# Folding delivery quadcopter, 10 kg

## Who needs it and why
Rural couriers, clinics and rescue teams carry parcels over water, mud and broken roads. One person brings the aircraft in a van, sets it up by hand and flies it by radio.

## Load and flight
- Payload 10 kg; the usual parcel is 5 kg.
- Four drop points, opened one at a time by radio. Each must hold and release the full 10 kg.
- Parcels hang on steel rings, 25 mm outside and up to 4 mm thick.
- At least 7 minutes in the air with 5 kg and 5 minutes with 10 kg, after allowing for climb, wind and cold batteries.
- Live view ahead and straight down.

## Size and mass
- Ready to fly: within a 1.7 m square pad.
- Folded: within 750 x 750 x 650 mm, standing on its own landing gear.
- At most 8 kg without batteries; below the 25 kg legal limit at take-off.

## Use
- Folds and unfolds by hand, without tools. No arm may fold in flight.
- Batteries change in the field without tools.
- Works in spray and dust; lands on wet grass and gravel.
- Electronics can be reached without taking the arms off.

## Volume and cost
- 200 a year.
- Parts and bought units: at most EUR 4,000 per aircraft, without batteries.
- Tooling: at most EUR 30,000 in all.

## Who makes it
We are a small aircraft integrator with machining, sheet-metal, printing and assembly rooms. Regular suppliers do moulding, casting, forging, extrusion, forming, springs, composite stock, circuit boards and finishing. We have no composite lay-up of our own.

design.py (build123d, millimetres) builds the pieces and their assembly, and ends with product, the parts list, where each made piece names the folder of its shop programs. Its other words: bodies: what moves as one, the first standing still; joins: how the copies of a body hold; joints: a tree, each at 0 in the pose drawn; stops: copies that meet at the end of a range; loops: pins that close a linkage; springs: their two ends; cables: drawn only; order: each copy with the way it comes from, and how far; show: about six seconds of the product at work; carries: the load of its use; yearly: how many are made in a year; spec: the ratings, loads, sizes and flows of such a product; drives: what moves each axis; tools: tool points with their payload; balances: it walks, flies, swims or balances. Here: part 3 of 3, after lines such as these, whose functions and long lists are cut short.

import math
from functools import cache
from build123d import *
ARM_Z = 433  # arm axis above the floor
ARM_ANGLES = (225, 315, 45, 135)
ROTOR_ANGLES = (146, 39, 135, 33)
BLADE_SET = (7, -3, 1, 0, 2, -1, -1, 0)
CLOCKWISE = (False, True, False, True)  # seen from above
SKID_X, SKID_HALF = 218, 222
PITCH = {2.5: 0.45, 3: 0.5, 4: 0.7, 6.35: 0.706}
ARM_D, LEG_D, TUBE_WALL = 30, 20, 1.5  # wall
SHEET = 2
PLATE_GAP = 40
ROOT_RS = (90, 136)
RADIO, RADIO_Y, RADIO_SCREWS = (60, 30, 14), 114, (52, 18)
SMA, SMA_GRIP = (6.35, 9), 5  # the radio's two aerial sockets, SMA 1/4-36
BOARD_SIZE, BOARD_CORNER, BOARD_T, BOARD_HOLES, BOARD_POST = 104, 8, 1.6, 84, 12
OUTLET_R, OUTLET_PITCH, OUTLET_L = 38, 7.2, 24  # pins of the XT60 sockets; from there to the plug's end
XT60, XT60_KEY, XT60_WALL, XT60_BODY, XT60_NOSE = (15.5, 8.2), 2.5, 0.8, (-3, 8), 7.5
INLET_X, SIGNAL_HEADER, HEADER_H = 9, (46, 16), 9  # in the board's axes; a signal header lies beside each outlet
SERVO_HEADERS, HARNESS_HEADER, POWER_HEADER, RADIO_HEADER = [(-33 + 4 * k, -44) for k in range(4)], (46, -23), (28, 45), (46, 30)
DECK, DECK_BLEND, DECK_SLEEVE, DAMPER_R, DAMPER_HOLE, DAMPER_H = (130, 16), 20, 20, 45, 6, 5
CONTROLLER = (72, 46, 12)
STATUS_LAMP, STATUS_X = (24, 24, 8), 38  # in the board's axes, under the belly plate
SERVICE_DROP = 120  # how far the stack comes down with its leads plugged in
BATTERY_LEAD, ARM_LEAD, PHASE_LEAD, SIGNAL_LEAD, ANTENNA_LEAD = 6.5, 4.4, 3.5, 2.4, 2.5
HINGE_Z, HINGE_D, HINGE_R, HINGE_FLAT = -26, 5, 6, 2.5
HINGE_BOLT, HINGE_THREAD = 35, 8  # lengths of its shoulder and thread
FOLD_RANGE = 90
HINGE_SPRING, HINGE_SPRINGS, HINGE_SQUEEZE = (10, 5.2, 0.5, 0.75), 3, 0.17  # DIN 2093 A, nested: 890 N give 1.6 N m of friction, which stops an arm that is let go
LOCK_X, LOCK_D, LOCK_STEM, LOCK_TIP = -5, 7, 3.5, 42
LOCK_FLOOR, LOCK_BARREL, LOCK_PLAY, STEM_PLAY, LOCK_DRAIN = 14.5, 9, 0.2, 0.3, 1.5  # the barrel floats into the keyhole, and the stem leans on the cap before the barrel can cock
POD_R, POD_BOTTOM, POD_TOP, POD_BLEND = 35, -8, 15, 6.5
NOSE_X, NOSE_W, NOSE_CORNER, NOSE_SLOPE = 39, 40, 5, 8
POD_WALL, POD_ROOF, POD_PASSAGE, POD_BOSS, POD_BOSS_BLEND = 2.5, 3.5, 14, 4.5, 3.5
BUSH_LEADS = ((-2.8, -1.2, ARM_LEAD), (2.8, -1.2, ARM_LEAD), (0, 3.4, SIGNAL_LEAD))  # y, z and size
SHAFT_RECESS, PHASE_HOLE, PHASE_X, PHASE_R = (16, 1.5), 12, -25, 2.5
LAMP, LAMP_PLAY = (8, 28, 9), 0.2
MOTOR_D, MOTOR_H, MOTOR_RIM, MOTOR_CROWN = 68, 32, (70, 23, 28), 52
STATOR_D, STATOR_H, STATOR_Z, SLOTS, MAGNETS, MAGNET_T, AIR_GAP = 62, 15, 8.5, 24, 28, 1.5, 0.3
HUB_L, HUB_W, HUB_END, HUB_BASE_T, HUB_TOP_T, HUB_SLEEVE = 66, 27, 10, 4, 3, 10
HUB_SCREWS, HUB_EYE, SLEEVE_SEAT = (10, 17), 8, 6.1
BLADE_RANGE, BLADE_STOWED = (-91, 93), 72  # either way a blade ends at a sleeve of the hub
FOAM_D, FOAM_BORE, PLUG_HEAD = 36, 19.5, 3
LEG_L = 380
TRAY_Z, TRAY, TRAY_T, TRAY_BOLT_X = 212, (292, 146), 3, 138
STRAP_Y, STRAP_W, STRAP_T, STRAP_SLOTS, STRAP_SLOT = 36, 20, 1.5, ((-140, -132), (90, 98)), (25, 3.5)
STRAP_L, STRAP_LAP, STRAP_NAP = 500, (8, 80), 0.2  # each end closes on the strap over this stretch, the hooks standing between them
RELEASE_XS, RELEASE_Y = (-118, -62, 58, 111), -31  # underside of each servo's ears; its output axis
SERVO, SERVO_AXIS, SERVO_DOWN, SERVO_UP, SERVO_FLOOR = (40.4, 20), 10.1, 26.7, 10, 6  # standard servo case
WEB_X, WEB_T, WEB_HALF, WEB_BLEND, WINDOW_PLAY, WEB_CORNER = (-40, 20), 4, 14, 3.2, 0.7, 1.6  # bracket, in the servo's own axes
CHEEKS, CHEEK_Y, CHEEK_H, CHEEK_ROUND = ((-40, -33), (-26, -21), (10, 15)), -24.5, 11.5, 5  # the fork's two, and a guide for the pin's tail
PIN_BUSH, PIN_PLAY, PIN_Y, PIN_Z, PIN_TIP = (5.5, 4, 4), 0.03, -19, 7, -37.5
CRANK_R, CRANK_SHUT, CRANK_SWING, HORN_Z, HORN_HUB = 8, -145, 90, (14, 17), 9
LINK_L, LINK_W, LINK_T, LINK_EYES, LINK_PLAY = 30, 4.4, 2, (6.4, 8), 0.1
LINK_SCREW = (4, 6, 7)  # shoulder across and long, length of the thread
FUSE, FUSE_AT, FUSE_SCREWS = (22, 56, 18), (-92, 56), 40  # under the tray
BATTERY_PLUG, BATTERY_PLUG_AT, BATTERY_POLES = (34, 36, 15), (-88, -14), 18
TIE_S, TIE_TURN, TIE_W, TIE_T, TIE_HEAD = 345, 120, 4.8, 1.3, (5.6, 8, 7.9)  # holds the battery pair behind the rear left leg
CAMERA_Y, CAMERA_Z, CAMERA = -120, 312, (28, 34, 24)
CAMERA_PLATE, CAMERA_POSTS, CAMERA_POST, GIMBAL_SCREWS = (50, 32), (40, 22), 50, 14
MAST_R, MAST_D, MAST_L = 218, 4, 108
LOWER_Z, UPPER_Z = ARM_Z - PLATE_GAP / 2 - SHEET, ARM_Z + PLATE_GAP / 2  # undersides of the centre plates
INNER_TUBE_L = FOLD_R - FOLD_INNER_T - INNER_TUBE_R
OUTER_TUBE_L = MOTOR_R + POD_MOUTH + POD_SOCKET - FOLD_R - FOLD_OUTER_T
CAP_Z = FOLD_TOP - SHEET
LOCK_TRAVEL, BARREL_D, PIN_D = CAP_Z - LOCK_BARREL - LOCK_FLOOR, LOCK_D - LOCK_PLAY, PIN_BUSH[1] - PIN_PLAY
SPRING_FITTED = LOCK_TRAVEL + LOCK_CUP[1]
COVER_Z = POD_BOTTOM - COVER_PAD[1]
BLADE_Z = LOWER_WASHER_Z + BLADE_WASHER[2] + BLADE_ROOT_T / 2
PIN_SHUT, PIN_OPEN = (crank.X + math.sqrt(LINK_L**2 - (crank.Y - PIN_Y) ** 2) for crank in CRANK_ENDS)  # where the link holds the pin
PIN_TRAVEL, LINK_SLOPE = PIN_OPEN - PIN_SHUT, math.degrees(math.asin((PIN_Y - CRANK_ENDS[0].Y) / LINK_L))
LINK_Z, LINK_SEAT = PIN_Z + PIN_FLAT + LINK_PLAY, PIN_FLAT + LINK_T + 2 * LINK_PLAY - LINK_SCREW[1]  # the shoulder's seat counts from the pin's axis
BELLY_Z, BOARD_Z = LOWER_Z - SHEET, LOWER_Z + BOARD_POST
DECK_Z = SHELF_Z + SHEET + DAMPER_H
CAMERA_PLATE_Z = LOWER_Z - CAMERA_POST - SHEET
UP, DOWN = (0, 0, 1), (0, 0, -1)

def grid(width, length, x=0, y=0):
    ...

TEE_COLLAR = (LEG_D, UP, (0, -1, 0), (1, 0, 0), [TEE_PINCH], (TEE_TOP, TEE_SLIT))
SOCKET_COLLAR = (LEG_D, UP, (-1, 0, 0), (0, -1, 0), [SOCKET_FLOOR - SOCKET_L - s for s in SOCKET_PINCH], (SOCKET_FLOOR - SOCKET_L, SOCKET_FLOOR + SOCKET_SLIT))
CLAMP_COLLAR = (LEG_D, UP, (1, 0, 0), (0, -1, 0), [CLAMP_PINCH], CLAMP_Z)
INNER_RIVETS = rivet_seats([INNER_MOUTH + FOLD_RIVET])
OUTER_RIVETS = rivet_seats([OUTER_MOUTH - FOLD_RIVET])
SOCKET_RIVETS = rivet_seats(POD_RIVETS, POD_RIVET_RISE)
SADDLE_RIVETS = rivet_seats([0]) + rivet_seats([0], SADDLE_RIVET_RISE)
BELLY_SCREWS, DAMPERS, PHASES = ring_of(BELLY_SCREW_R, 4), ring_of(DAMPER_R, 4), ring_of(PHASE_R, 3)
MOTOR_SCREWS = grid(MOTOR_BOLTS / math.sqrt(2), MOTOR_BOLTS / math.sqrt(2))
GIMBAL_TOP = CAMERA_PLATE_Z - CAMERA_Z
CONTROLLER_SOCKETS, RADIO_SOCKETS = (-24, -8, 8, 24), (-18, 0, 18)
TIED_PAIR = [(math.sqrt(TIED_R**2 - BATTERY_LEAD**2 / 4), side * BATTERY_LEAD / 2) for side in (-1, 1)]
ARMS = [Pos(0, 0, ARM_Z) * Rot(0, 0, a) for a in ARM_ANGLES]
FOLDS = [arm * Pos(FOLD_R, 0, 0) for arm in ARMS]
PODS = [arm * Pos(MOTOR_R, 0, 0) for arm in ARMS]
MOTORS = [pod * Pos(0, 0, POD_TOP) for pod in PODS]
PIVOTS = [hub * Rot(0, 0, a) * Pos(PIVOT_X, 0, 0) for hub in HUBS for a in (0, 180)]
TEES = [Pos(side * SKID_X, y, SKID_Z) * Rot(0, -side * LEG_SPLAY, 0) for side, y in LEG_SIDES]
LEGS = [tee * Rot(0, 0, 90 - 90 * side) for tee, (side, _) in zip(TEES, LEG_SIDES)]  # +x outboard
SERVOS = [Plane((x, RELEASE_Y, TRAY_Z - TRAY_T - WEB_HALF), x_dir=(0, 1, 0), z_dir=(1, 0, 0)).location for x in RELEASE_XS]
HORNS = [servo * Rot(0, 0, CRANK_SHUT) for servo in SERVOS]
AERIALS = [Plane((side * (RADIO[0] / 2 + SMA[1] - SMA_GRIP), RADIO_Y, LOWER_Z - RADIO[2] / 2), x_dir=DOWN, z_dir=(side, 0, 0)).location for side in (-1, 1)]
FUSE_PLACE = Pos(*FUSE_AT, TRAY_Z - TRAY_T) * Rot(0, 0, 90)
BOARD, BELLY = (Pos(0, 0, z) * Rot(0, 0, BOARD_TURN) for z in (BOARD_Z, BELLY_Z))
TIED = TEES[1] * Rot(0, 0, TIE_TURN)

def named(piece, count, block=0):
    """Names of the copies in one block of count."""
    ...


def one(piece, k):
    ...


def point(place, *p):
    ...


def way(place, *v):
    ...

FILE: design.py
def made(material, finish, **more):
    return {"material": material, "finish": finish, **more}


def bought(name, material, finish, grams, **more):
    return {"bought": name, "material": material, "finish": finish, "grams": grams, **more}


def screw(name):
    return {"bought": name, "finish": "stainless steel"}


def thread(d, start, end, male=False):
    return {"male": male, "d": d, "pitch": PITCH[d], "from": list(start), "to": list(end)}


def carbon_tube(d, length, work="cut to length"):
    grams = round(math.pi * (d - TUBE_WALL) * TUBE_WALL * length * 1.55e-3)
    return bought(f"carbon fibre tube {d} x {d - 2 * TUBE_WALL:g} x {length}, roll-wrapped, outside ground to h9, {work}", "carbon fibre", "#202022 paint", grams)


def spacer(length):
    return bought(f"aluminium round spacer M3 x {length}, threaded, outside 6", "aluminium", "black anodised", round(0.06 * length, 1), threads=[thread(3, (0, 0, 0), (0, 0, length))])


def sleeve(length):
    return bought(f"aluminium round spacer M3 x {length}, plain, outside 6", "aluminium", "aluminium", round(0.055 * length, 1))


AL, AL_HARD, BLACK = "aluminium 6061-T6", "aluminium 7075-T6", "black anodised"
MOTOR = "brushless outrunner motor 6215, 180 KV, 52 V, 2700 W peak, sealed"
SERVO_UNIT = "hobby servo standard 60 g, digital, 180 deg, 2 N m, 6.8 V, 2.6 A stalled, with aluminium horn"
GIMBAL = "single-axis gimbal camera with tilt motor, 12 V 3 W"
RIVET = "stainless blind rivet 3.2 x 8, dome, A2, grip 3 to 5"  # aluminium would corrode in the carbon tubes
GROMMET = bought("rubber grommet for a 36 mm hole, 36 x 30, 2 mm panel", "rubber", "black rubber", 8)
STRAP = bought(f"hook-and-loop battery strap {STRAP_W} x {STRAP_L}", "fabric", "black fabric", 10, flexible=True)

pieces = {
    "Lower plate": made(AL_HARD, BLACK), "Upper plate": made(AL_HARD, BLACK), "Deck": made(AL_HARD, BLACK), "Camera plate": made(AL_HARD, BLACK),
    "Tray": made(AL_HARD, "#4a4a4c paint"), "Lock cap": made(AL_HARD, BLACK),
    "Root saddle": made(AL, BLACK), "Root cap": made(AL, BLACK), "Fold inner": made(AL_HARD, BLACK), "Fold outer": made(AL_HARD, BLACK),
    "Lock button": made("stainless steel 303", "blackened steel"), "Lock spring": made("stainless steel 304", "stainless steel"),
    "Pod housing": made(AL, BLACK), "Pod cover": made(AL, BLACK), "Pod gasket": made("silicone", "black rubber"),
    "Hub base": made(AL_HARD, BLACK), "Hub top": made(AL_HARD, BLACK),
    "Blade CCW": made("PA6-GF30", "#333336 plastic"), "Blade CW": made("PA6-GF30", "#333336 plastic"),
    "Canopy": made("ASA", "#1747a6 plastic"), "Mast saddle": made(AL, BLACK),
    "Leg socket": made(AL, BLACK), "Tray clamp": made(AL, BLACK), "Skid tee": made(AL, BLACK),
    "End sleeve": made("foam", "black foam"), "Middle sleeve": made("foam", "black foam"),
    "Release bracket": made(AL_HARD, "aluminium"), "Release pin": made("stainless steel 303", "stainless steel"),
    "Distribution board": made("FR4", "green"), "Belly plate": made(AL_HARD, BLACK), "Release link": made("stainless steel 304", "blackened steel"),
}
for name, piece in pieces.items():
    piece["folder"] = name.lower().replace(" ", "_")
pieces |= {
    "Antenna tube": carbon_tube(ARM_D, INNER_TUBE_L, "with a notch and 7 holes to drawing"), "Inner tube": carbon_tube(ARM_D, INNER_TUBE_L, "with a notch and 3 holes to drawing"),
    "Outer tube": carbon_tube(ARM_D, OUTER_TUBE_L, "with 6 holes to drawing"),
    "Leg": carbon_tube(LEG_D, LEG_L), "Skid tube": carbon_tube(LEG_D, 2 * (SKID_HALF - PLUG_HEAD)),
    "Mast": bought(f"carbon fibre rod {MAST_D} x {MAST_L}", "carbon fibre", "#202022 paint", 2),
    "Spacer": spacer(PLATE_GAP), "Board post": spacer(BOARD_POST), "Camera post": spacer(CAMERA_POST),
    "Hub sleeve": sleeve(HUB_SLEEVE), "Deck sleeve": sleeve(DECK_SLEEVE),
    # Every screw in metal goes in with medium threadlocker, which also seals the motor screws in the pod's roof.
    **dict.fromkeys(("Spacer screw", "Root screw", "Cover screw", "Socket screw", "Post screw"), screw("ISO7380 M3x8")),
    **dict.fromkeys(("Board screw", "Saddle screw", "Servo screw", "Gimbal screw"), screw("ISO7380 M3x6")),
    **dict.fromkeys(("Inner pinch screw", "Outer pinch screw", "Socket pinch screw", "Clamp pinch screw", "Tee pinch screw"), screw("ISO4762 M3x12")),
    "Root bolt": screw("ISO4762 M3x30"), "Deck screw": screw("ISO4762 M3x30"), "Lock screw": screw("ISO7380 M2.5x6"), "Motor screw": screw("ISO4762 M4x8"),
    "Hub screw": screw("ISO7380 M3x20"), "Tray screw": screw("ISO7380 M4x8"), "Bracket screw": screw("ISO10642 M3x6"),
    **dict.fromkeys(("Belly screw", "Stop screw", "Key screw"), screw("ISO7380 M3x10")),
    "Fuse screw": screw("ISO10642 M3x8"), "Radio screw": screw("ISO4762 M3x18"), "Blade bolt": screw("ISO7380 M4x10"),
    "Hinge bolt": bought(f"shoulder screw {HINGE_D} x {HINGE_BOLT}, M4, button head, A4-80", "stainless steel", "stainless steel", 7, threads=[thread(4, (0, 0, -HINGE_BOLT), (0, 0, -HINGE_BOLT - HINGE_THREAD), True)]),
    "Hinge nut": {"bought": "ISO10511 M4", "finish": "blackened steel"},  # a quarter turn past snug sets the hinge's friction
    "Hinge spring": bought("disc spring DIN 2093 A, 10 x 5.2 x 0.5, 325 N", "stainless spring steel 301", "stainless steel", 0.22, flexible=True),
    "Hinge sleeve": bought("solid bronze bush 5 x 8 x 10, ISO 4379", "phosphor bronze", "bronze", 2.7),
    "Hinge washer": bought("friction washer 5.3 x 10 x 1, phenolic laminate", "phenolic laminate", "black plastic", 0.1),
    "Link screw": bought("shoulder screw 4 x 6, M3, 12.9", "alloy steel 12.9", "blackened steel", 1.7, threads=[thread(3, (0, 0, 0), (0, 0, -LINK_SCREW[2]), True)]),
    "Pin bush": bought("wrapped composite bush 4 x 5.5 x 4", "mild steel strip with sintered bronze and PTFE lining", "tin-plated steel", 0.34),  # sold oversize; it takes its size from the bore
    **dict.fromkeys(("Inner rivet", "Outer rivet", "Pod rivet", "Saddle rivet"), bought(RIVET, "stainless steel 304", "stainless steel", 0.45, set=True)),
    **dict.fromkeys(("Inner mandrel", "Outer mandrel", "Pod mandrel", "Saddle mandrel"), bought(RIVET, "stainless steel 304", "stainless steel", 0.2)),
    "Lower washer": bought("stainless shim washer 10.2 x 22 x 0.5", "stainless steel 304", "stainless steel", 1.2), "Upper washer": bought("ptfe washer 10.2 x 22 x 0.5, carbon-filled", "PTFE", "black plastic", 0.3),
    "Disc spring": bought("disc spring DIN 2093 C, 20 x 10.2 x 0.5, 254 N", "stainless spring steel 301", "stainless steel", 0.91, flexible=True),
    "Front strap": STRAP, "Rear strap": STRAP,
    "Crank pin": {"bought": "ISO4762 M3x5", "finish": "blackened steel"},  # class 12.9; its end runs in the link, which lies captive under the horn
    "Grommet": GROMMET, "Antenna grommet": GROMMET, "Lead grommet": GROMMET,
    "Pod bush": bought("three-lead sealing bush for a 14 mm hole, 18 long", "rubber EPDM", "black rubber", 3.5),
    "Phase seal": bought("three-lead sealing insert for a 12 mm hole, 3.5 long", "rubber EPDM", "black rubber", 0.4),
    "Damper": bought("rubber damper ball for 6 mm holes", "rubber", "black rubber", 0.6),
    "Cable tie": bought("cable tie 4.8 x 200, nylon, 220 N", "pa66", "black plastic", 1, flexible=True),
    "Skid plug": bought("tube end plug or cap, plug for tube dia. 20 x 1-2", "polyethylene", "black plastic", 1.5),
    "Motor base": bought(MOTOR, "aluminium", BLACK, 38, threads=[thread(4, (x, y, 0), (x, y, 6)) for x, y in MOTOR_SCREWS]),
    "Motor stator": bought(MOTOR, "copper on silicon steel", "copper", 165),
    "Motor bearing": bought(MOTOR, "bearing steel", "steel", 5),
    "Motor bell": bought(MOTOR, "aluminium and steel", BLACK, 125, threads=[thread(3, (x, y, MOTOR_H), (x, y, MOTOR_RIM[2] - 1.5)) for x, y in grid(*HUB_SCREWS)]),
    "Speed controller": bought("field-oriented speed controller 61 V 80 A, for 12 to 14 cells, potted", "FR4", "black plastic", 45),
    "Pod lamp": bought("LED navigation lamp 5 V 1 W", "PC", "white plastic", 4),
    "Servo floor": bought(SERVO_UNIT, "pa6, glass-filled", "black plastic", 6),
    "Servo middle": bought(SERVO_UNIT, "aluminium", "#b3203f paint", 32),
    "Servo top": bought(SERVO_UNIT, "pa6, glass-filled", "black plastic", 20),
    "Servo horn": bought(SERVO_UNIT, "aluminium", BLACK, 4, threads=[thread(3, (CRANK_R, 0, HORN_Z[0]), (CRANK_R, 0, HORN_Z[1]))]),

    "Gimbal": bought(GIMBAL, "aluminium", BLACK, 55, threads=[thread(3, (x, 0, GIMBAL_TOP), (x, 0, GIMBAL_TOP - 6)) for x in (-GIMBAL_SCREWS / 2, GIMBAL_SCREWS / 2)]),
    "Camera": bought(GIMBAL, "PC", "black plastic", 35),
    "Antenna": bought("satellite receiver with compass 5 V 0.5 W", "PC", "white plastic", 40),
    "Flight controller": bought("flight controller with gyros, accelerometers and barometer 5 V 2.5 W", "aluminium", BLACK, 60),
    "Radio": bought("radio for commands, telemetry and video, 12 V 6 W", "aluminium", BLACK, 50,
                    threads=[thread(SMA[0], (side * RADIO[0] / 2, 0, RADIO[2] / 2), (side * (RADIO[0] / 2 + SMA[1]), 0, RADIO[2] / 2), True) for side in (-1, 1)]),
    "Aerial": bought("dipole aerial 2.4 GHz, 2 dBi, with angled SMA plug", "brass and TPE", "black plastic", 7, threads=[thread(SMA[0], (0, 0, 0), (0, 0, SMA_GRIP))]),
    "Status lamp": bought("LED status lamp 5 V 0.5 W", "PC", "white plastic", 10),
    "Arm connector": bought("XT60 angled board socket, 30 A steady, 60 A peak", "PA6", "yellow plastic", 5),
    "Arm plug": bought("XT60 plug, 30 A steady, 60 A peak", "PA6", "yellow plastic", 4),
    "Main fuse": bought("bolt-down fuse 150 A 58 V, time-lag, in its covered holder", "PA6", "black plastic", 30, threads=[thread(3, (0, y, 0), (0, y, -6)) for y in (-FUSE_SCREWS / 2, FUSE_SCREWS / 2)]),
    "Battery plug": bought("QS8 anti-spark plug, 110 A steady, 200 A peak", "PA6", "black plastic", 22),
}

FOUR = range(4)
ARM_GROMMETS = ["Antenna grommet-1", *named("Grommet", 3)]
INNER_TUBES = ["Antenna tube-1", *named("Inner tube", 3)]
BLADES = [one("Blade CW" if CLOCKWISE[k // 2] else "Blade CCW", 2 * CLOCKWISE[: k // 2].count(CLOCKWISE[k // 2]) + k % 2) for k in range(8)]


def parts(k, **counts):
    """The copies of these pieces that belong to arm, leg or release k."""
    return [name for piece, count in counts.items() for name in named(piece.replace("_", " "), count, k)]


bodies, joints, stops, loops, springs, drives = {"frame": ["Lower plate-1"]}, [], [], [], [], []
joins = [
    ["Flight controller-1", "Deck-2", "glue"], ["Status lamp-1", "Belly plate-1", "glue"],  # on double-sided foam tape that peels off; its thickness is left out
    ["Mast saddle-1", "Antenna tube-1", "glue"], ["Mast-1", "Mast saddle-1", "glue"], ["Antenna-1", "Mast-1", "glue"],
    ["Front strap-1", "Tray-1", "tie"], ["Rear strap-1", "Tray-1", "tie"],  # each end is looped through two slots and closed on itself by hook and loop
    ["Battery plug-1", "Tray-1", "rests"], ["Battery plug-2", "Battery plug-1", "rests"],  # until the packs are plugged in
    ["Lead grommet-1", "Belly plate-1", "snap"], ["Cable tie-1", "Leg-2", "tie"],
    *[[one("Middle sleeve", k), one("Skid tube", k), "press"] for k in range(2)],  # the foam is stretched on
]
for where, count in (("Inner", 8), ("Outer", 8), ("Pod", 16), ("Saddle", len(SADDLE_RIVETS))):  # a set rivet grips the stub of its mandrel
    joins += [[one(f"{where} mandrel", k), one(f"{where} rivet", k), "press"] for k in range(count)]
for k in FOUR:
    n, fold = k + 1, FOLDS[k]
    bodies[f"arm {n}"] = parts(k, Fold_outer=1, Hinge_washer=1, Outer_pinch_screw=2, Outer_rivet=2, Outer_mandrel=2, Outer_tube=1, Pod_housing=1, Pod_bush=1, Phase_seal=1, Pod_rivet=4, Pod_mandrel=4, Pod_lamp=1, Speed_controller=1, Pod_gasket=1, Pod_cover=1, Cover_screw=4, Motor_base=1, Motor_stator=1, Motor_bearing=2, Motor_screw=4)
    bodies[f"rotor {n}"] = parts(k, Motor_bell=1, Hub_base=1, Hub_sleeve=4, Hub_top=1, Hub_screw=4, Lower_washer=2, Upper_washer=2, Disc_spring=4, Blade_bolt=2)
    bodies[f"button {n}"] = parts(k, Lock_button=1)
    bodies[f"horn {n}"] = parts(k, Servo_horn=1, Crank_pin=1)
    bodies[f"pin {n}"] = parts(k, Release_pin=1, Link_screw=1)
    bodies[f"link {n}"] = parts(k, Release_link=1)
    joints += [
        {"name": f"lock {n}", "type": "slide", "on": "frame", "moves": f"button {n}", "at": point(fold, LOCK_X, 0, CAP_Z), "axis": DOWN, "range": [0, LOCK_TRAVEL]},
        {"name": f"fold {n}", "type": "hinge", "on": "frame", "moves": f"arm {n}", "at": point(fold, 0, 0, HINGE_Z), "axis": way(fold, 0, 1, 0), "range": [0, FOLD_RANGE],
         "after": {f"lock {n}": LOCK_TRAVEL}, "holds_by": [one("Lock button", k), one("Fold outer", k)]},  # thrust closes the joint; the lock bears the arm's weight and a hard landing
        {"name": f"rotor {n}", "type": "hinge", "on": f"arm {n}", "moves": f"rotor {n}", "at": point(MOTORS[k], 0, 0, MOTOR_H / 2), "axis": DOWN if CLOCKWISE[k] else UP},
        {"name": f"release {n}", "type": "hinge", "on": "frame", "moves": f"horn {n}", "at": point(SERVOS[k], 0, 0, SERVO_UP), "axis": (1, 0, 0), "range": [0, CRANK_SWING]},
        {"name": f"pin {n}", "type": "slide", "on": "frame", "moves": f"pin {n}", "at": point(SERVOS[k], CHEEKS[1][1], PIN_Y, PIN_Z), "axis": (0, 1, 0), "range": [0, PIN_TRAVEL]},
        {"name": f"link {n}", "type": "hinge", "on": f"horn {n}", "moves": f"link {n}", "at": point(HORNS[k], CRANK_R, 0, LINK_Z + LINK_T / 2), "axis": (1, 0, 0)},
    ]
    for b in (2 * k, 2 * k + 1):
        bodies[f"blade {b + 1}"] = [BLADES[b]]
        joints.append({"name": f"blade {b + 1}", "type": "hinge", "on": f"rotor {n}", "moves": f"blade {b + 1}", "at": point(PIVOTS[b], 0, 0, BLADE_Z), "axis": DOWN if CLOCKWISE[k] else UP,
                       "range": [end - BLADE_SET[b] * (-1) ** CLOCKWISE[k] for end in BLADE_RANGE], "holds_by": [one("Lower washer", b), BLADES[b]]})
    stops += [
        {"joint": f"fold {n}", "at": FOLD_RANGE, "between": [one("Fold outer", k), one("Fold inner", k)]},
        {"joint": f"fold {n}", "at": 0, "between": [one("Fold outer", k), one("Fold inner", k)]},
        {"joint": f"lock {n}", "at": 0, "between": [one("Lock button", k), one("Lock cap", k)]},
        {"joint": f"lock {n}", "at": LOCK_TRAVEL, "between": [one("Lock button", k), one("Fold inner", k)]},
    ]
    loops.append({"between": [f"link {n}", f"pin {n}"], "at": point(SERVOS[k], PIN_SHUT, PIN_Y, LINK_Z + LINK_T / 2), "axis": (1, 0, 0)})
    springs.append({"copy": one("Lock spring", k), "from": ["frame", point(fold, LOCK_X, 0, LOCK_FLOOR)], "to": [f"button {n}", point(fold, LOCK_X, 0, LOCK_FLOOR + SPRING_FITTED)]})
    # A rotor turns one way only, along its axis by the right hand. Hovering takes 1 N m with 5 kg (15.4 kg in all). With 10 kg on the two inner pins it takes 1.25 N m
    # at the rear and 1.4 at the front, at about 4,250 rpm: the limit of these pods, for the few minutes that the packs then last. All 10 kg on an outer pin would ask 1.6.
    drives += [
        {"joint": f"rotor {n}", "by": [one("Motor stator", k), one("Motor bell", k)], "rated": 1.3, "peak": 2.7, "speed": 6300 * 6},
        {"joint": f"release {n}", "by": [one("Servo top", k), one("Servo horn", k)], "rated": 0.7, "peak": 2, "speed": 375},
    ]
    joins += [
        *[[INNER_TUBES[k], half, "clamp"] for half in parts(k, Root_saddle=2, Root_cap=2)],
        [INNER_TUBES[k], one("Fold inner", k), "clamp"], [one("Outer tube", k), one("Fold outer", k), "clamp"], [one("Outer tube", k), one("Pod housing", k), "glue"],
        [ARM_GROMMETS[k], "Canopy-1", "snap"], [ARM_GROMMETS[k], INNER_TUBES[k], "press"],
        [one("Pod lamp", k), one("Pod housing", k), "glue"], [one("Speed controller", k), one("Pod cover", k), "glue"],  # silicone sealant; thermal adhesive
        *[[bush, one("Release bracket", k), "press"] for bush in parts(k, Pin_bush=3)],
        [one("Pod bush", k), one("Pod housing", k), "press"], [one("Phase seal", k), one("Pod housing", k), "press"],
        [one("Arm connector", k), "Distribution board-1", "solder"], [one("Damper", k), "Deck-1", "snap"], [one("Damper", k), "Deck-2", "snap"],
        [one("Arm plug", k), one("Arm connector", k), "press"],  # the plug's pins are slit and spring, so a hand pulls it off; drawn solid
        *[[one("Leg", k), one(piece, k), "clamp"] for piece in ("Leg socket", "Tray clamp", "Skid tee")],
        [one("Skid tee", k), one("Skid tube", k // 2), "glue"], [one("End sleeve", k), one("Skid tube", k // 2), "press"],
        [one("Skid plug", k), one("Skid tube", k // 2), "press"],  # its ribs are drawn as the tube squeezes them
    ]
bodies["camera"] = ["Camera-1"]
joints.append({"name": "camera tilt", "type": "hinge", "on": "frame", "moves": "camera", "at": (CAMERA[0] / 2, CAMERA_Y, CAMERA_Z), "axis": (1, 0, 0), "range": [0, 90]})
drives.append({"joint": "camera tilt", "by": ["Gimbal-1", "Camera-1"], "rated": 0.05, "peak": 0.1, "speed": 60})


def put(copies, direction=UP, travel=40, place=Location()):
    return {"put": [copies] if isinstance(copies, str) else copies, "from": way(place, *direction), "travel": travel}


def group(name, steps, *move):
    return [{"group": name, "steps": steps}, put(f"@{name}", *move)]


def start(*copies):
    return {"put": list(copies)}


def set_rivets(where, k, seats, place):
    return [put([one(f"{where} {part}", k * len(seats) + i) for part in ("rivet", "mandrel")], tuple(seat[1]), 20, place) for i, seat in enumerate(seats)]


def arm_steps(k):
    arm, out, inward, left, right = ARMS[k], (1, 0, 0), (-1, 0, 0), (0, 1, 0), (0, -1, 0)
    bolt = [start(one("Hinge bolt", k)), *[put(ring, left, 50, arm) for ring in (*parts(k, Hinge_spring=HINGE_SPRINGS)[::-1], one("Hinge sleeve", k))]]
    pod = [
        start(one("Pod housing", k)), put(one("Pod bush", k), inward, 70, arm), put(one("Phase seal", k), DOWN), put(parts(k, Motor_base=1, Motor_stator=1, Motor_bearing=2, Motor_bell=1)), put(parts(k, Motor_screw=4), DOWN), put(one("Pod lamp", k), DOWN), put(one("Pod gasket", k), DOWN),
        {"group": f"controller {k + 1}", "steps": [start(one("Pod cover", k)), put(one("Speed controller", k))]},
        {"put": [f"@controller {k + 1}"], "path": [[0, 0, -10], way(arm, -40, 0, -25)]}, put(parts(k, Cover_screw=4), DOWN),  # its leads reach that far, and are soldered there
    ]
    steps = [
        start(one("Fold inner", k)), *group(f"knuckle {k + 1}", [start(one("Fold outer", k)), put(one("Hinge washer", k), left, 20, arm)], out, 30, arm),
        *group(f"hinge {k + 1}", bolt, right, 50, arm), put(one("Hinge nut", k), left, 20, arm),
        put(one("Lock spring", k)), put(one("Lock button", k)), put(one("Lock cap", k)), put(parts(k, Lock_screw=2)),
        put(INNER_TUBES[k], inward, 60, arm), put(parts(k, Inner_pinch_screw=2), left, 30, arm), *set_rivets("Inner", k, INNER_RIVETS, arm),
        put(one("Outer tube", k), out, 60, arm), put(parts(k, Outer_pinch_screw=2), left, 30, arm), *set_rivets("Outer", k, OUTER_RIVETS, arm),
        *group(f"pod {k + 1}", pod, out, 60, arm), *set_rivets("Pod", k, SOCKET_RIVETS, arm),
    ]
    if k == 0:
        steps += [put("Mast saddle-1", inward, 160, arm), *set_rivets("Saddle", k, SADDLE_RIVETS, arm), put("Mast-1"), put("Antenna-1")]
    return group(f"arm {k + 1}", steps, out, 120, arm)


def gear_steps(side):
    both, ahead, astern = (2 * side, 2 * side + 1), (0, -1, 0), (0, 1, 0)
    steps = [start(one("Skid tube", side)), put(one("Middle sleeve", side), ahead, 300)]
    for k, end in zip(both, (ahead, astern)):
        steps += [
            put(one("Skid tee", k), end, 200), put(one("End sleeve", k), end, 160), put(one("Skid plug", k), end),
            put(one("Leg", k), UP, 40, LEGS[k]), put(one("Tee pinch screw", k), TEE_COLLAR[3], 30, TEES[k]),
            put(one("Tray clamp", k), UP, 220, LEGS[k]), put(one("Clamp pinch screw", k), CLAMP_COLLAR[3], 30, LEGS[k]),
        ]
    return [*group(f"landing gear {side + 1}", steps, DOWN, 50, LEGS[2 * side]), *[put(parts(k, Socket_pinch_screw=2), SOCKET_COLLAR[3], 20, LEGS[k]) for k in both]]


def release_steps(k):
    right, ahead, astern = (1, 0, 0), (0, -1, 0), (0, 1, 0)
    front, *rear = parts(k, Pin_bush=3)
    steps = [
        start(one("Release bracket", k)), put(front, ahead, 12), put(rear, astern, 12), put(one("Release pin", k), astern, 60),
        put(parts(k, Servo_floor=1, Servo_middle=1, Servo_top=1, Servo_horn=1), right, 50), put(parts(k, Servo_screw=4), right),
        put(one("Release link", k), DOWN, 30), put(parts(k, Crank_pin=1, Link_screw=1), right),
    ]
    return [*group(f"release {k + 1}", steps, DOWN), put(parts(k, Bracket_screw=2))]


def propeller_steps(k):
    """Stacked on the posts of its hub, and balanced, before it goes on the motor."""
    discs = parts(k, Disc_spring=4)
    steps = [
        start(one("Hub base", k)), put(discs[::2]), put(discs[1::2]), put(parts(k, Lower_washer=2, Hub_sleeve=4)), put(BLADES[2 * k : 2 * k + 2]),
        put(parts(k, Upper_washer=2)), put(one("Hub top", k)), put(parts(k, Blade_bolt=2)),
    ]
    return [*group(f"propeller {k + 1}", steps), put(parts(k, Hub_screw=4))]


SERVICE_WAY = [[0, 0, -SERVICE_DROP], [0, 300, 0]]  # down through the hatch, where all its plugs are in the open, and out between the rear legs
electronics = [
    start("Belly plate-1"), put("Lead grommet-1", DOWN), put("Status lamp-1", DOWN), put(named("Board post", 4)), put(named("Board screw", 4), DOWN),
    *group("board", [start("Distribution board-1"), put(named("Arm connector", 4))]), put(named("Deck sleeve", 4)),
    put("Deck-1"), put(named("Deck screw", 4)), put(named("Damper", 4)), put("Deck-2"), put("Flight controller-1"),
    *[put(one("Arm plug", k), (1, 0, 0), 20, ARMS[k]) for k in FOUR],
]
order = [
    start("Lower plate-1"), put(named("Leg socket", 4), DOWN), put(named("Socket screw", 16)),
    *group("gimbal", [start("Camera plate-1"), put(named("Camera post", 4)), put(named("Post screw", 4, 1), DOWN), put(["Gimbal-1", "Camera-1"], DOWN), put(named("Gimbal screw", 2))], DOWN),
    put(named("Post screw", 4)), put(named("Root saddle", 8)), put(named("Saddle screw", 16), DOWN),
    *group("upper frame", [start("Upper plate-1"), put(named("Root cap", 8), DOWN), put(named("Root screw", 16) + named("Stop screw", 4)), put(named("Spacer", 8), DOWN, 50), put(named("Spacer screw", 12)[4:])], UP, 60),
    put(named("Spacer screw", 4), DOWN),
    *group("hood", [start("Canopy-1"), *[put(ARM_GROMMETS[k], (1, 0, 0), 20, ARMS[k]) for k in FOUR]], UP, 130),  # the arms pass through it and hold it on
    *[step for k in FOUR for step in arm_steps(k)], put(named("Key screw", 4), DOWN), put(named("Root bolt", 16), DOWN),
    *gear_steps(0), *gear_steps(1),
    *group("cargo tray", [start("Tray-1"), put("Main fuse-1", DOWN), put(named("Fuse screw", 2)), *[step for k in FOUR for step in release_steps(k)]], DOWN, 60), put(named("Tray screw", 4), DOWN),
    {"group": "electronics", "steps": electronics}, {"put": ["@electronics"], "path": SERVICE_WAY}, put(named("Belly screw", 4), DOWN),
    put("Radio-1", DOWN), put(named("Radio screw", 4), DOWN), *[put(one("Aerial", k), UP, 15, at) for k, at in enumerate(AERIALS)],
    put("Battery plug-1"), put("Battery plug-2"),
    {"put": ["Front strap-1", "Rear strap-1"], "in_place": "threaded"}, {"put": ["Cable tie-1"], "in_place": "tied"},
    *[step for k in FOUR for step in propeller_steps(k)],
]


def cable(d, finish, *runs):
    """A smooth cable through runs of (body, place, points)."""
    spots = [(body, Vector(point(place, *p))) for body, place, points in runs for p in points]
    heading = lambda k: (spots[min(k + 1, len(spots) - 1)][1] - spots[k][1]).normalized() + (spots[k][1] - spots[max(k - 1, 0)][1]).normalized() if 0 < k < len(spots) - 1 else spots[max(k, 1)][1] - spots[max(k, 1) - 1][1]
    return {"d": d, "finish": finish, "through": [[body, list(p), [round(v, 3) for v in heading(k).normalized()]] for k, (body, p) in enumerate(spots)]}


def on_frame(*points):
    return "frame", Location(), points


def on_board(*points):
    return "frame", BOARD, points


def header(at, way=1):
    """A cable's run out of a header on the board, or into it."""
    return on_board(*[(*at, BOARD_T + HEADER_H), (*at, BOARD_T + HEADER_H + 5)][::way])


def controller(socket, side, way=1):
    """A cable's run out of a socket on the flight controller's front (-1) or rear (1), or into it."""
    x, z = CONTROLLER_SOCKETS[socket], DECK_Z + SHEET + CONTROLLER[2] / 2
    return on_frame(*[(x, side * (CONTROLLER[1] / 2 - 3), z), (x, side * (CONTROLLER[1] / 2 + 12), z)][::way])


def into_radio(socket):
    x, y, z = RADIO_SOCKETS[socket], RADIO_Y - RADIO[1] / 2, LOWER_Z - RADIO[2] / 2
    return on_frame((x, y - 16, z - 1), (x, y + 3, z))


def slack(y, r0, r1):
    """Waves in an arm's tube, which the fold draws straight."""
    return [(r, y, 7 * (-1) ** k) for k, r in enumerate(range(r0, r1, 35))]


def into_pod(k, lead, *rest):
    y, z, _ = BUSH_LEADS[lead]
    return f"arm {k + 1}", PODS[k], [*[(x, y, z) for x in (-64, -53, -36, -32)], *rest]


# Electrics
# Battery rail, 44.4 V (50.4 full), 62 A hovering with 10 kg and 200 A for seconds: two 6-cell packs, strapped on the tray before a flight. Each has an anti-spark plug, and a link puts them in series.
#   The plus lead goes straight to the 150 A time-lag main fuse under the tray; from there an 8 AWG pair runs up the rear left leg to the distribution board, which is varnished against damp.
#   The packs take the motors' braking current. Two suppressor diodes conduct from 57 V and clamp at 82 V at most; the board's capacitors and the regulators of the avionics and the radio bear 100 V.
#   Each rotor motor, 16 A hovering and 50 A peak: its own 61 V 80 A controller in the pod, which limits the current; XT60 and 12 AWG pair from the board, throttle lead from the board's header, three phase leads. The controller feeds the pod's lamp.
# Avionics rail, 5 V 1 A, 0.7 A drawn, behind its own fuse: flight controller, which feeds the satellite receiver and the status lamp. It senses the packs' voltage, and lands before they are flat.
# Radio rail, 12 V 1 A, 0.75 A drawn, behind its own fuse: the radio, which feeds the camera and its tilt motor through the camera lead. Its two aerials screw onto it, and hang clear below the metal plates.
#   Its outlet is a two-pin JST PH (2 A); the throttle headers are JST XH, so that neither takes the other's lead.
# Four servo rails, 6.8 V 3.5 A each, each with its own 60 V regulator and fuse: one release servo, 2.6 A stalled, on a three-wire lead to a header. A jammed servo takes nothing from the others.
# The flight controller's eight pulse outputs reach the board by one harness. Disarming by radio stops the motors; pulling either battery plug isolates everything.
# A braided sleeve guards the three leads where they cross a fold; it is left out, as are the small plugs on the signal leads
RED, DARK, BROWN = "red rubber", "black rubber", "#5a2418 plastic"
ESC_TOP, PLUG_Z = COVER_Z + 2 + BOARD_T, BOARD_Z + BOARD_T + XT60[1] / 2 - ARM_Z
SERVICE_LOOPS = (  # plus, minus and throttle, between the centre plates in the axes of an arm; they pay out as the stack comes down
    ((74, -1, -6), (81, -17, -10), (81, -34, -14), (80, -47, -13), (78, -57, 0), (76, -47, 13), (73, -33, 13), (72, -19, 9), (77, -7, 5)),
    ((71, -7, -6), (76, -19, -10), (76, -34, -14), (75, -47, -13), (73, -57, 0), (71, -47, 13), (68, -33, 13), (67, -17, 9), (73, -2, 5)),
    ((48, 18, 10), (58, 30, 14), (66, 46, 12), (72, 57, 0), (78, 47, -12), (77, 31, -10), (72, 17, 2), (76, 3, 9)))
cables = []
for k in FOUR:  # in a pod all leads run on to the controller's far end, so that the cover comes off with them soldered
    arm, pod, outer = ARMS[k], PODS[k], f"arm {k + 1}"
    for lead, (side, finish) in enumerate(((-1, RED), (1, DARK))):
        y = side * OUTLET_PITCH / 2
        round_the_capacitor = [(x, side * across, -1) for x, across in ((-25, 4.6), (-14, 15.6), (-6, 18), (12, 17.8), (19, 15.6))]
        cables.append(cable(ARM_LEAD, finish, ("frame", arm, [(OUTLET_R + OUTLET_L, -y, PLUG_Z), *SERVICE_LOOPS[lead], (ROOT_RS[0], y, 3), *slack(y, 115, 300)]), (outer, arm, slack(y, 380, 560)),
                            into_pod(k, lead, *round_the_capacitor, (24, side * 9, ESC_TOP + ARM_LEAD / 2))))
    cables.append(cable(SIGNAL_LEAD, "white plastic", ("frame", arm, [(*SIGNAL_HEADER, PLUG_Z + 5), *SERVICE_LOOPS[2], (ROOT_RS[0], 0, 8), *slack(0, 115, 300)]), (outer, arm, slack(0, 380, 560)),
                        into_pod(k, 2, (-25, 0, 0.4), (-16, 0, -2.4), (4, 0, -2.6), (16, 0, ESC_TOP + SIGNAL_LEAD / 2))))
    for (x, y), z, pad in zip(PHASES, (3.6, 0.6, 0.6), (24, 21, 21)):
        cables.append(cable(PHASE_LEAD, DARK, (outer, pod, [(pad, 2 * y, ESC_TOP + PHASE_LEAD / 2), (10, y, z), (PHASE_X + x + 11, y, z), (PHASE_X + x + 3, y, z + 3), (PHASE_X + x, y, POD_TOP - POD_ROOF), (PHASE_X + x, y, POD_TOP + 1), (PHASE_X + x, y, POD_TOP + STATOR_Z - 2)])))
    cables.append(cable(1.5, DARK, (outer, pod, [(18, 10, ESC_TOP + 0.8), (18, 12, 4), (13, 18, 9), (2, 20, 9), (-3, 12, 9), (0, 3, 9), (10, -1, 9), (21, -3, 8), (27, -4, 2), (NOSE_X - LAMP[0], -4, POD_BOTTOM + LAMP[2] / 2)])))
PACK_PLUGS = Pos(BATTERY_PLUG_AT[0], BATTERY_PLUG_AT[1] + BATTERY_PLUG[1] / 2, TRAY_Z + BATTERY_PLUG[2] / 2)  # the lower plug's rear face
POLE, UPPER_PLUG, FUSE_END, FUSE_Z = BATTERY_POLES / 2, BATTERY_PLUG[2], FUSE[1] / 2 - 4, 7 - FUSE[2]
down_the_leg = [("frame", TIED, [(*spot, s) for s in (TIE_S + 8, TIE_S - 8, TIE_S - 50, TIE_S - 90)]) for spot in TIED_PAIR]
cables += [
    cable(BATTERY_LEAD, DARK, ("frame", PACK_PLUGS, [(-POLE, 0, 0), (-POLE, 16, 0), (-POLE - 2, 44, -3)]), on_frame((-86, 78, 216), (-60, 92, 208), (-38, 84, 201), (-36, 64, 198)),
          ("frame", FUSE_PLACE, [(0, -FUSE_END - 12, FUSE_Z), (0, -FUSE_END, FUSE_Z)])),  # plus, to the fuse
    cable(BATTERY_LEAD, DARK, on_board((-INLET_X, 0, 0), (-INLET_X, 0, -24), (-8, 9, -43), (-5, 32, -50)), on_frame((-56, 54, 384), (-78, 76, 394), (-104, 89, 395), (-128, 82, 380)), down_the_leg[1],
          on_frame((-154, 88, 234), (-152, 90, 210), (-148, 74, 197)), ("frame", FUSE_PLACE, [(1, FUSE_END + 14, FUSE_Z), (0, FUSE_END, FUSE_Z)])),  # plus, from the fuse
    cable(BATTERY_LEAD, DARK, on_board((INLET_X, 0, 0), (INLET_X, 0, -24), (8, 9, -43), (6, 32, -50)), on_frame((-52, 70, 381), (-94, 89, 388), (-120, 85, 377)), down_the_leg[0],
          on_frame((-150, 86, 238), (-126, 84, 223)), ("frame", PACK_PLUGS, [(-12, 60, 1), (3, 36, 10), (POLE, 14, UPPER_PLUG), (POLE, 0, UPPER_PLUG)])),  # minus
    cable(BATTERY_LEAD, DARK, ("frame", PACK_PLUGS, [(POLE, 0, 0), (POLE, 8, 0), (15, 24, -1), (20, 41, -1), (14, 56, 2), (0, 62, 7), (-14, 56, 13), (-20, 41, 16), (-15, 24, 16), (-POLE, 8, UPPER_PLUG), (-POLE, 0, UPPER_PLUG)])),  # series link
]
for k in FOUR:
    x, z, j, u = RELEASE_XS[k] - SERVO_DOWN + 4, TRAY_Z - TRAY_T - WEB_HALF, 1.4 * (k - 1.5), SERVO_HEADERS[k][0]
    lead = [(x, RELEASE_Y + SERVO_AXIS, z), (x, RELEASE_Y + SERVO_AXIS + 22, z - 1), (x + math.copysign(10, 14 - x), 13 + abs(j), z - 4), ((x + 42) / 4, 11 + j, z - 11 - abs(j) * 3), (14 + j, -14 + j, 180)]  # behind the pins' tails, and no lower than the forks, so that no sling catches them
    rise = [(0, -34 - j, 186), (-30 + j, -62, 196), (-66 + j, -78, 201), (-72 + j, -80, 220), (-72 + 6 * j, -72, 238), (-68 - 5 * j, -74, 258), (-62 + j / 3, -75 + j, 288), (-56 + j / 3, -75 + j, 335), (-50, -73 + j, 360), (-20, -56 + j, 372), (14, -24 + j, 368)]
    inside = [(2 + j, -10, -34), (2 + j, -10, -13), (j - 6, -22, -6), (u, -48, -6), (u, -58, 5), (u, -57, 18), (u, -49, 22)]  # through the belly's grommet and round the board's edge
    cables.append(cable(1.3, BROWN, on_frame(*lead, *rise), on_board(*inside), header(SERVO_HEADERS[k], -1)))
NOTCH_Y = (ARM_D + ANTENNA_LEAD) / 2
cables += [
    cable(ANTENNA_LEAD, DARK, ("frame", ARMS[0], [(MAST_R + 22, 8, 128), (MAST_R + 32, 8, 114), (MAST_R + 34, 8, 68), (MAST_R + 29, 9, 30), (MAST_R + 16, 14, 13), (MAST_R - 8, 19, 7), (184, NOTCH_Y, 0), (170, NOTCH_Y, 0), (158, NOTCH_Y, 0), (150, 19, 0), (139, 26, 0), (110, 29, 2), (84, 27, 5)]),
          on_frame((-26, -66, 450), (-6, -72, 461), (4, -88, 462), (-8, -103, 461), (-26, -94, 462), (-27, -64, 462)), controller(0, -1, -1)),  # satellite receiver, with its service loop on the upper plate
    cable(1.3, DARK, header(HARNESS_HEADER), on_frame((46, 4, 440), (42, -14, 441), (36, -40, 448), (20, -50, 457)), controller(2, -1, -1)),  # pulse harness, a ribbon of nine wires
    cable(3, RED, header(POWER_HEADER), on_frame((-14, 52, 449), (-21, 46, 458)), controller(0, 1, -1)),  # avionics power
    cable(3, RED, header(RADIO_HEADER), on_board((49, 29, 24), (59, 27, 27), (68, 25, 18), (65, 23, 2), (52, 20, -6), (15, 11, -5), (4, 8, -14), (6, 10, -29)), on_frame((-10, 44, 390)), into_radio(0)),  # radio power
    cable(2.5, DARK, controller(2, 1), on_board((58, 18, 24), (60, 14, 4), (50, 14, -6), (12, 16, -6), (0, 11, -14), (2, 12, -28)), on_frame((0, 46, 391)), into_radio(1)),  # commands and telemetry
    cable(2, DARK, controller(1, 1), on_board((18, 56, 25), (16, 59, 4), (14, 48, -6), (-2, 19, -6), (-5, 9, -14), (-4, 8, -25), (5, 7, -30), (16, 5, -22), (STATUS_X - STATUS_LAMP[0] / 2, 4, BELLY_Z - BOARD_Z - STATUS_LAMP[2] / 2))),  # status lamp
    cable(3, DARK, on_frame((0, CAMERA_Y + CAMERA_POSTS[1] / 2, CAMERA_PLATE_Z), (0, CAMERA_Y + CAMERA_POSTS[1] / 2, CAMERA_PLATE_Z + 14), (6, -102, 386), (24, -78, 392), (44, -20, 390), (34, 50, 394)), into_radio(2)),  # camera
    cable(2, DARK, on_frame((-12, CAMERA_Y, CAMERA_PLATE_Z - 6), (-20, CAMERA_Y, CAMERA_PLATE_Z - 13), (-23, CAMERA_Y, CAMERA_Z + 12)), ("camera", Location(), [(-CAMERA[0] / 2 - 4, CAMERA_Y, CAMERA_Z + 1), (-CAMERA[0] / 2, CAMERA_Y, CAMERA_Z)])),  # from the gimbal's base to the camera
]


def every(joint, value):
    return {f"{joint} {k + 1}": value for k in FOUR}


def stowed(b):
    """The angle that folds a blade back toward the body."""
    k = b // 2
    return BLADE_STOWED * math.copysign(1, math.sin(math.radians(ROTOR_ANGLES[k] - ARM_ANGLES[k]))) * (-1) ** (b + CLOCKWISE[k])


product = {
    "name": "Folding delivery quadcopter, 10 kg",
    "yearly": 200,
    "pieces": pieces, "bodies": bodies, "joins": joins, "joints": joints, "stops": stops, "loops": loops, "springs": springs, "drives": drives,
    "cables": cables, "order": order,
    "balances": True,
    "tools": [{"on": "Release bracket-3", "at": point(SERVOS[2], (CHEEKS[0][1] + CHEEKS[1][0]) / 2, PIN_Y, PIN_Z), "payload_kg": 10}],
    "carries": [{"on": named("Release pin", 4), "newtons": 98}],
    "spec": {
        "grams": 6500, "volts": 44.4,
        "work": [{"drive": "release 1", "by": "motor", "out": "pin 1", "travel": PIN_TRAVEL, "newtons": 57, "rated": 700}],  # the whole parcel on one pin: a dry ring drags with 44 N, the bushes with 13
    },
    "show": [
        {"move": every("rotor", 1440), "seconds": 1.4, "steady": True},
        {"move": {**every("rotor", 2160), "camera tilt": 90}, "seconds": 0.8, "steady": True},
        {"move": {**every("rotor", 2880), **every("release", CRANK_SWING)}, "seconds": 0.8, "steady": True},
        {"move": {**every("rotor", 3240), **every("release", 0), "camera tilt": 0}, "seconds": 0.8},
        {"move": {**every("lock", LOCK_TRAVEL), **{f"blade {b + 1}": stowed(b) for b in range(8)}}, "seconds": 0.5},
        {"move": every("fold", 90), "seconds": 1},
        {"move": every("fold", 0), "seconds": 0.8},
        {"move": {**every("lock", 0), **{f"blade {b + 1}": 0 for b in range(8)}}, "seconds": 0.4},
    ],
}
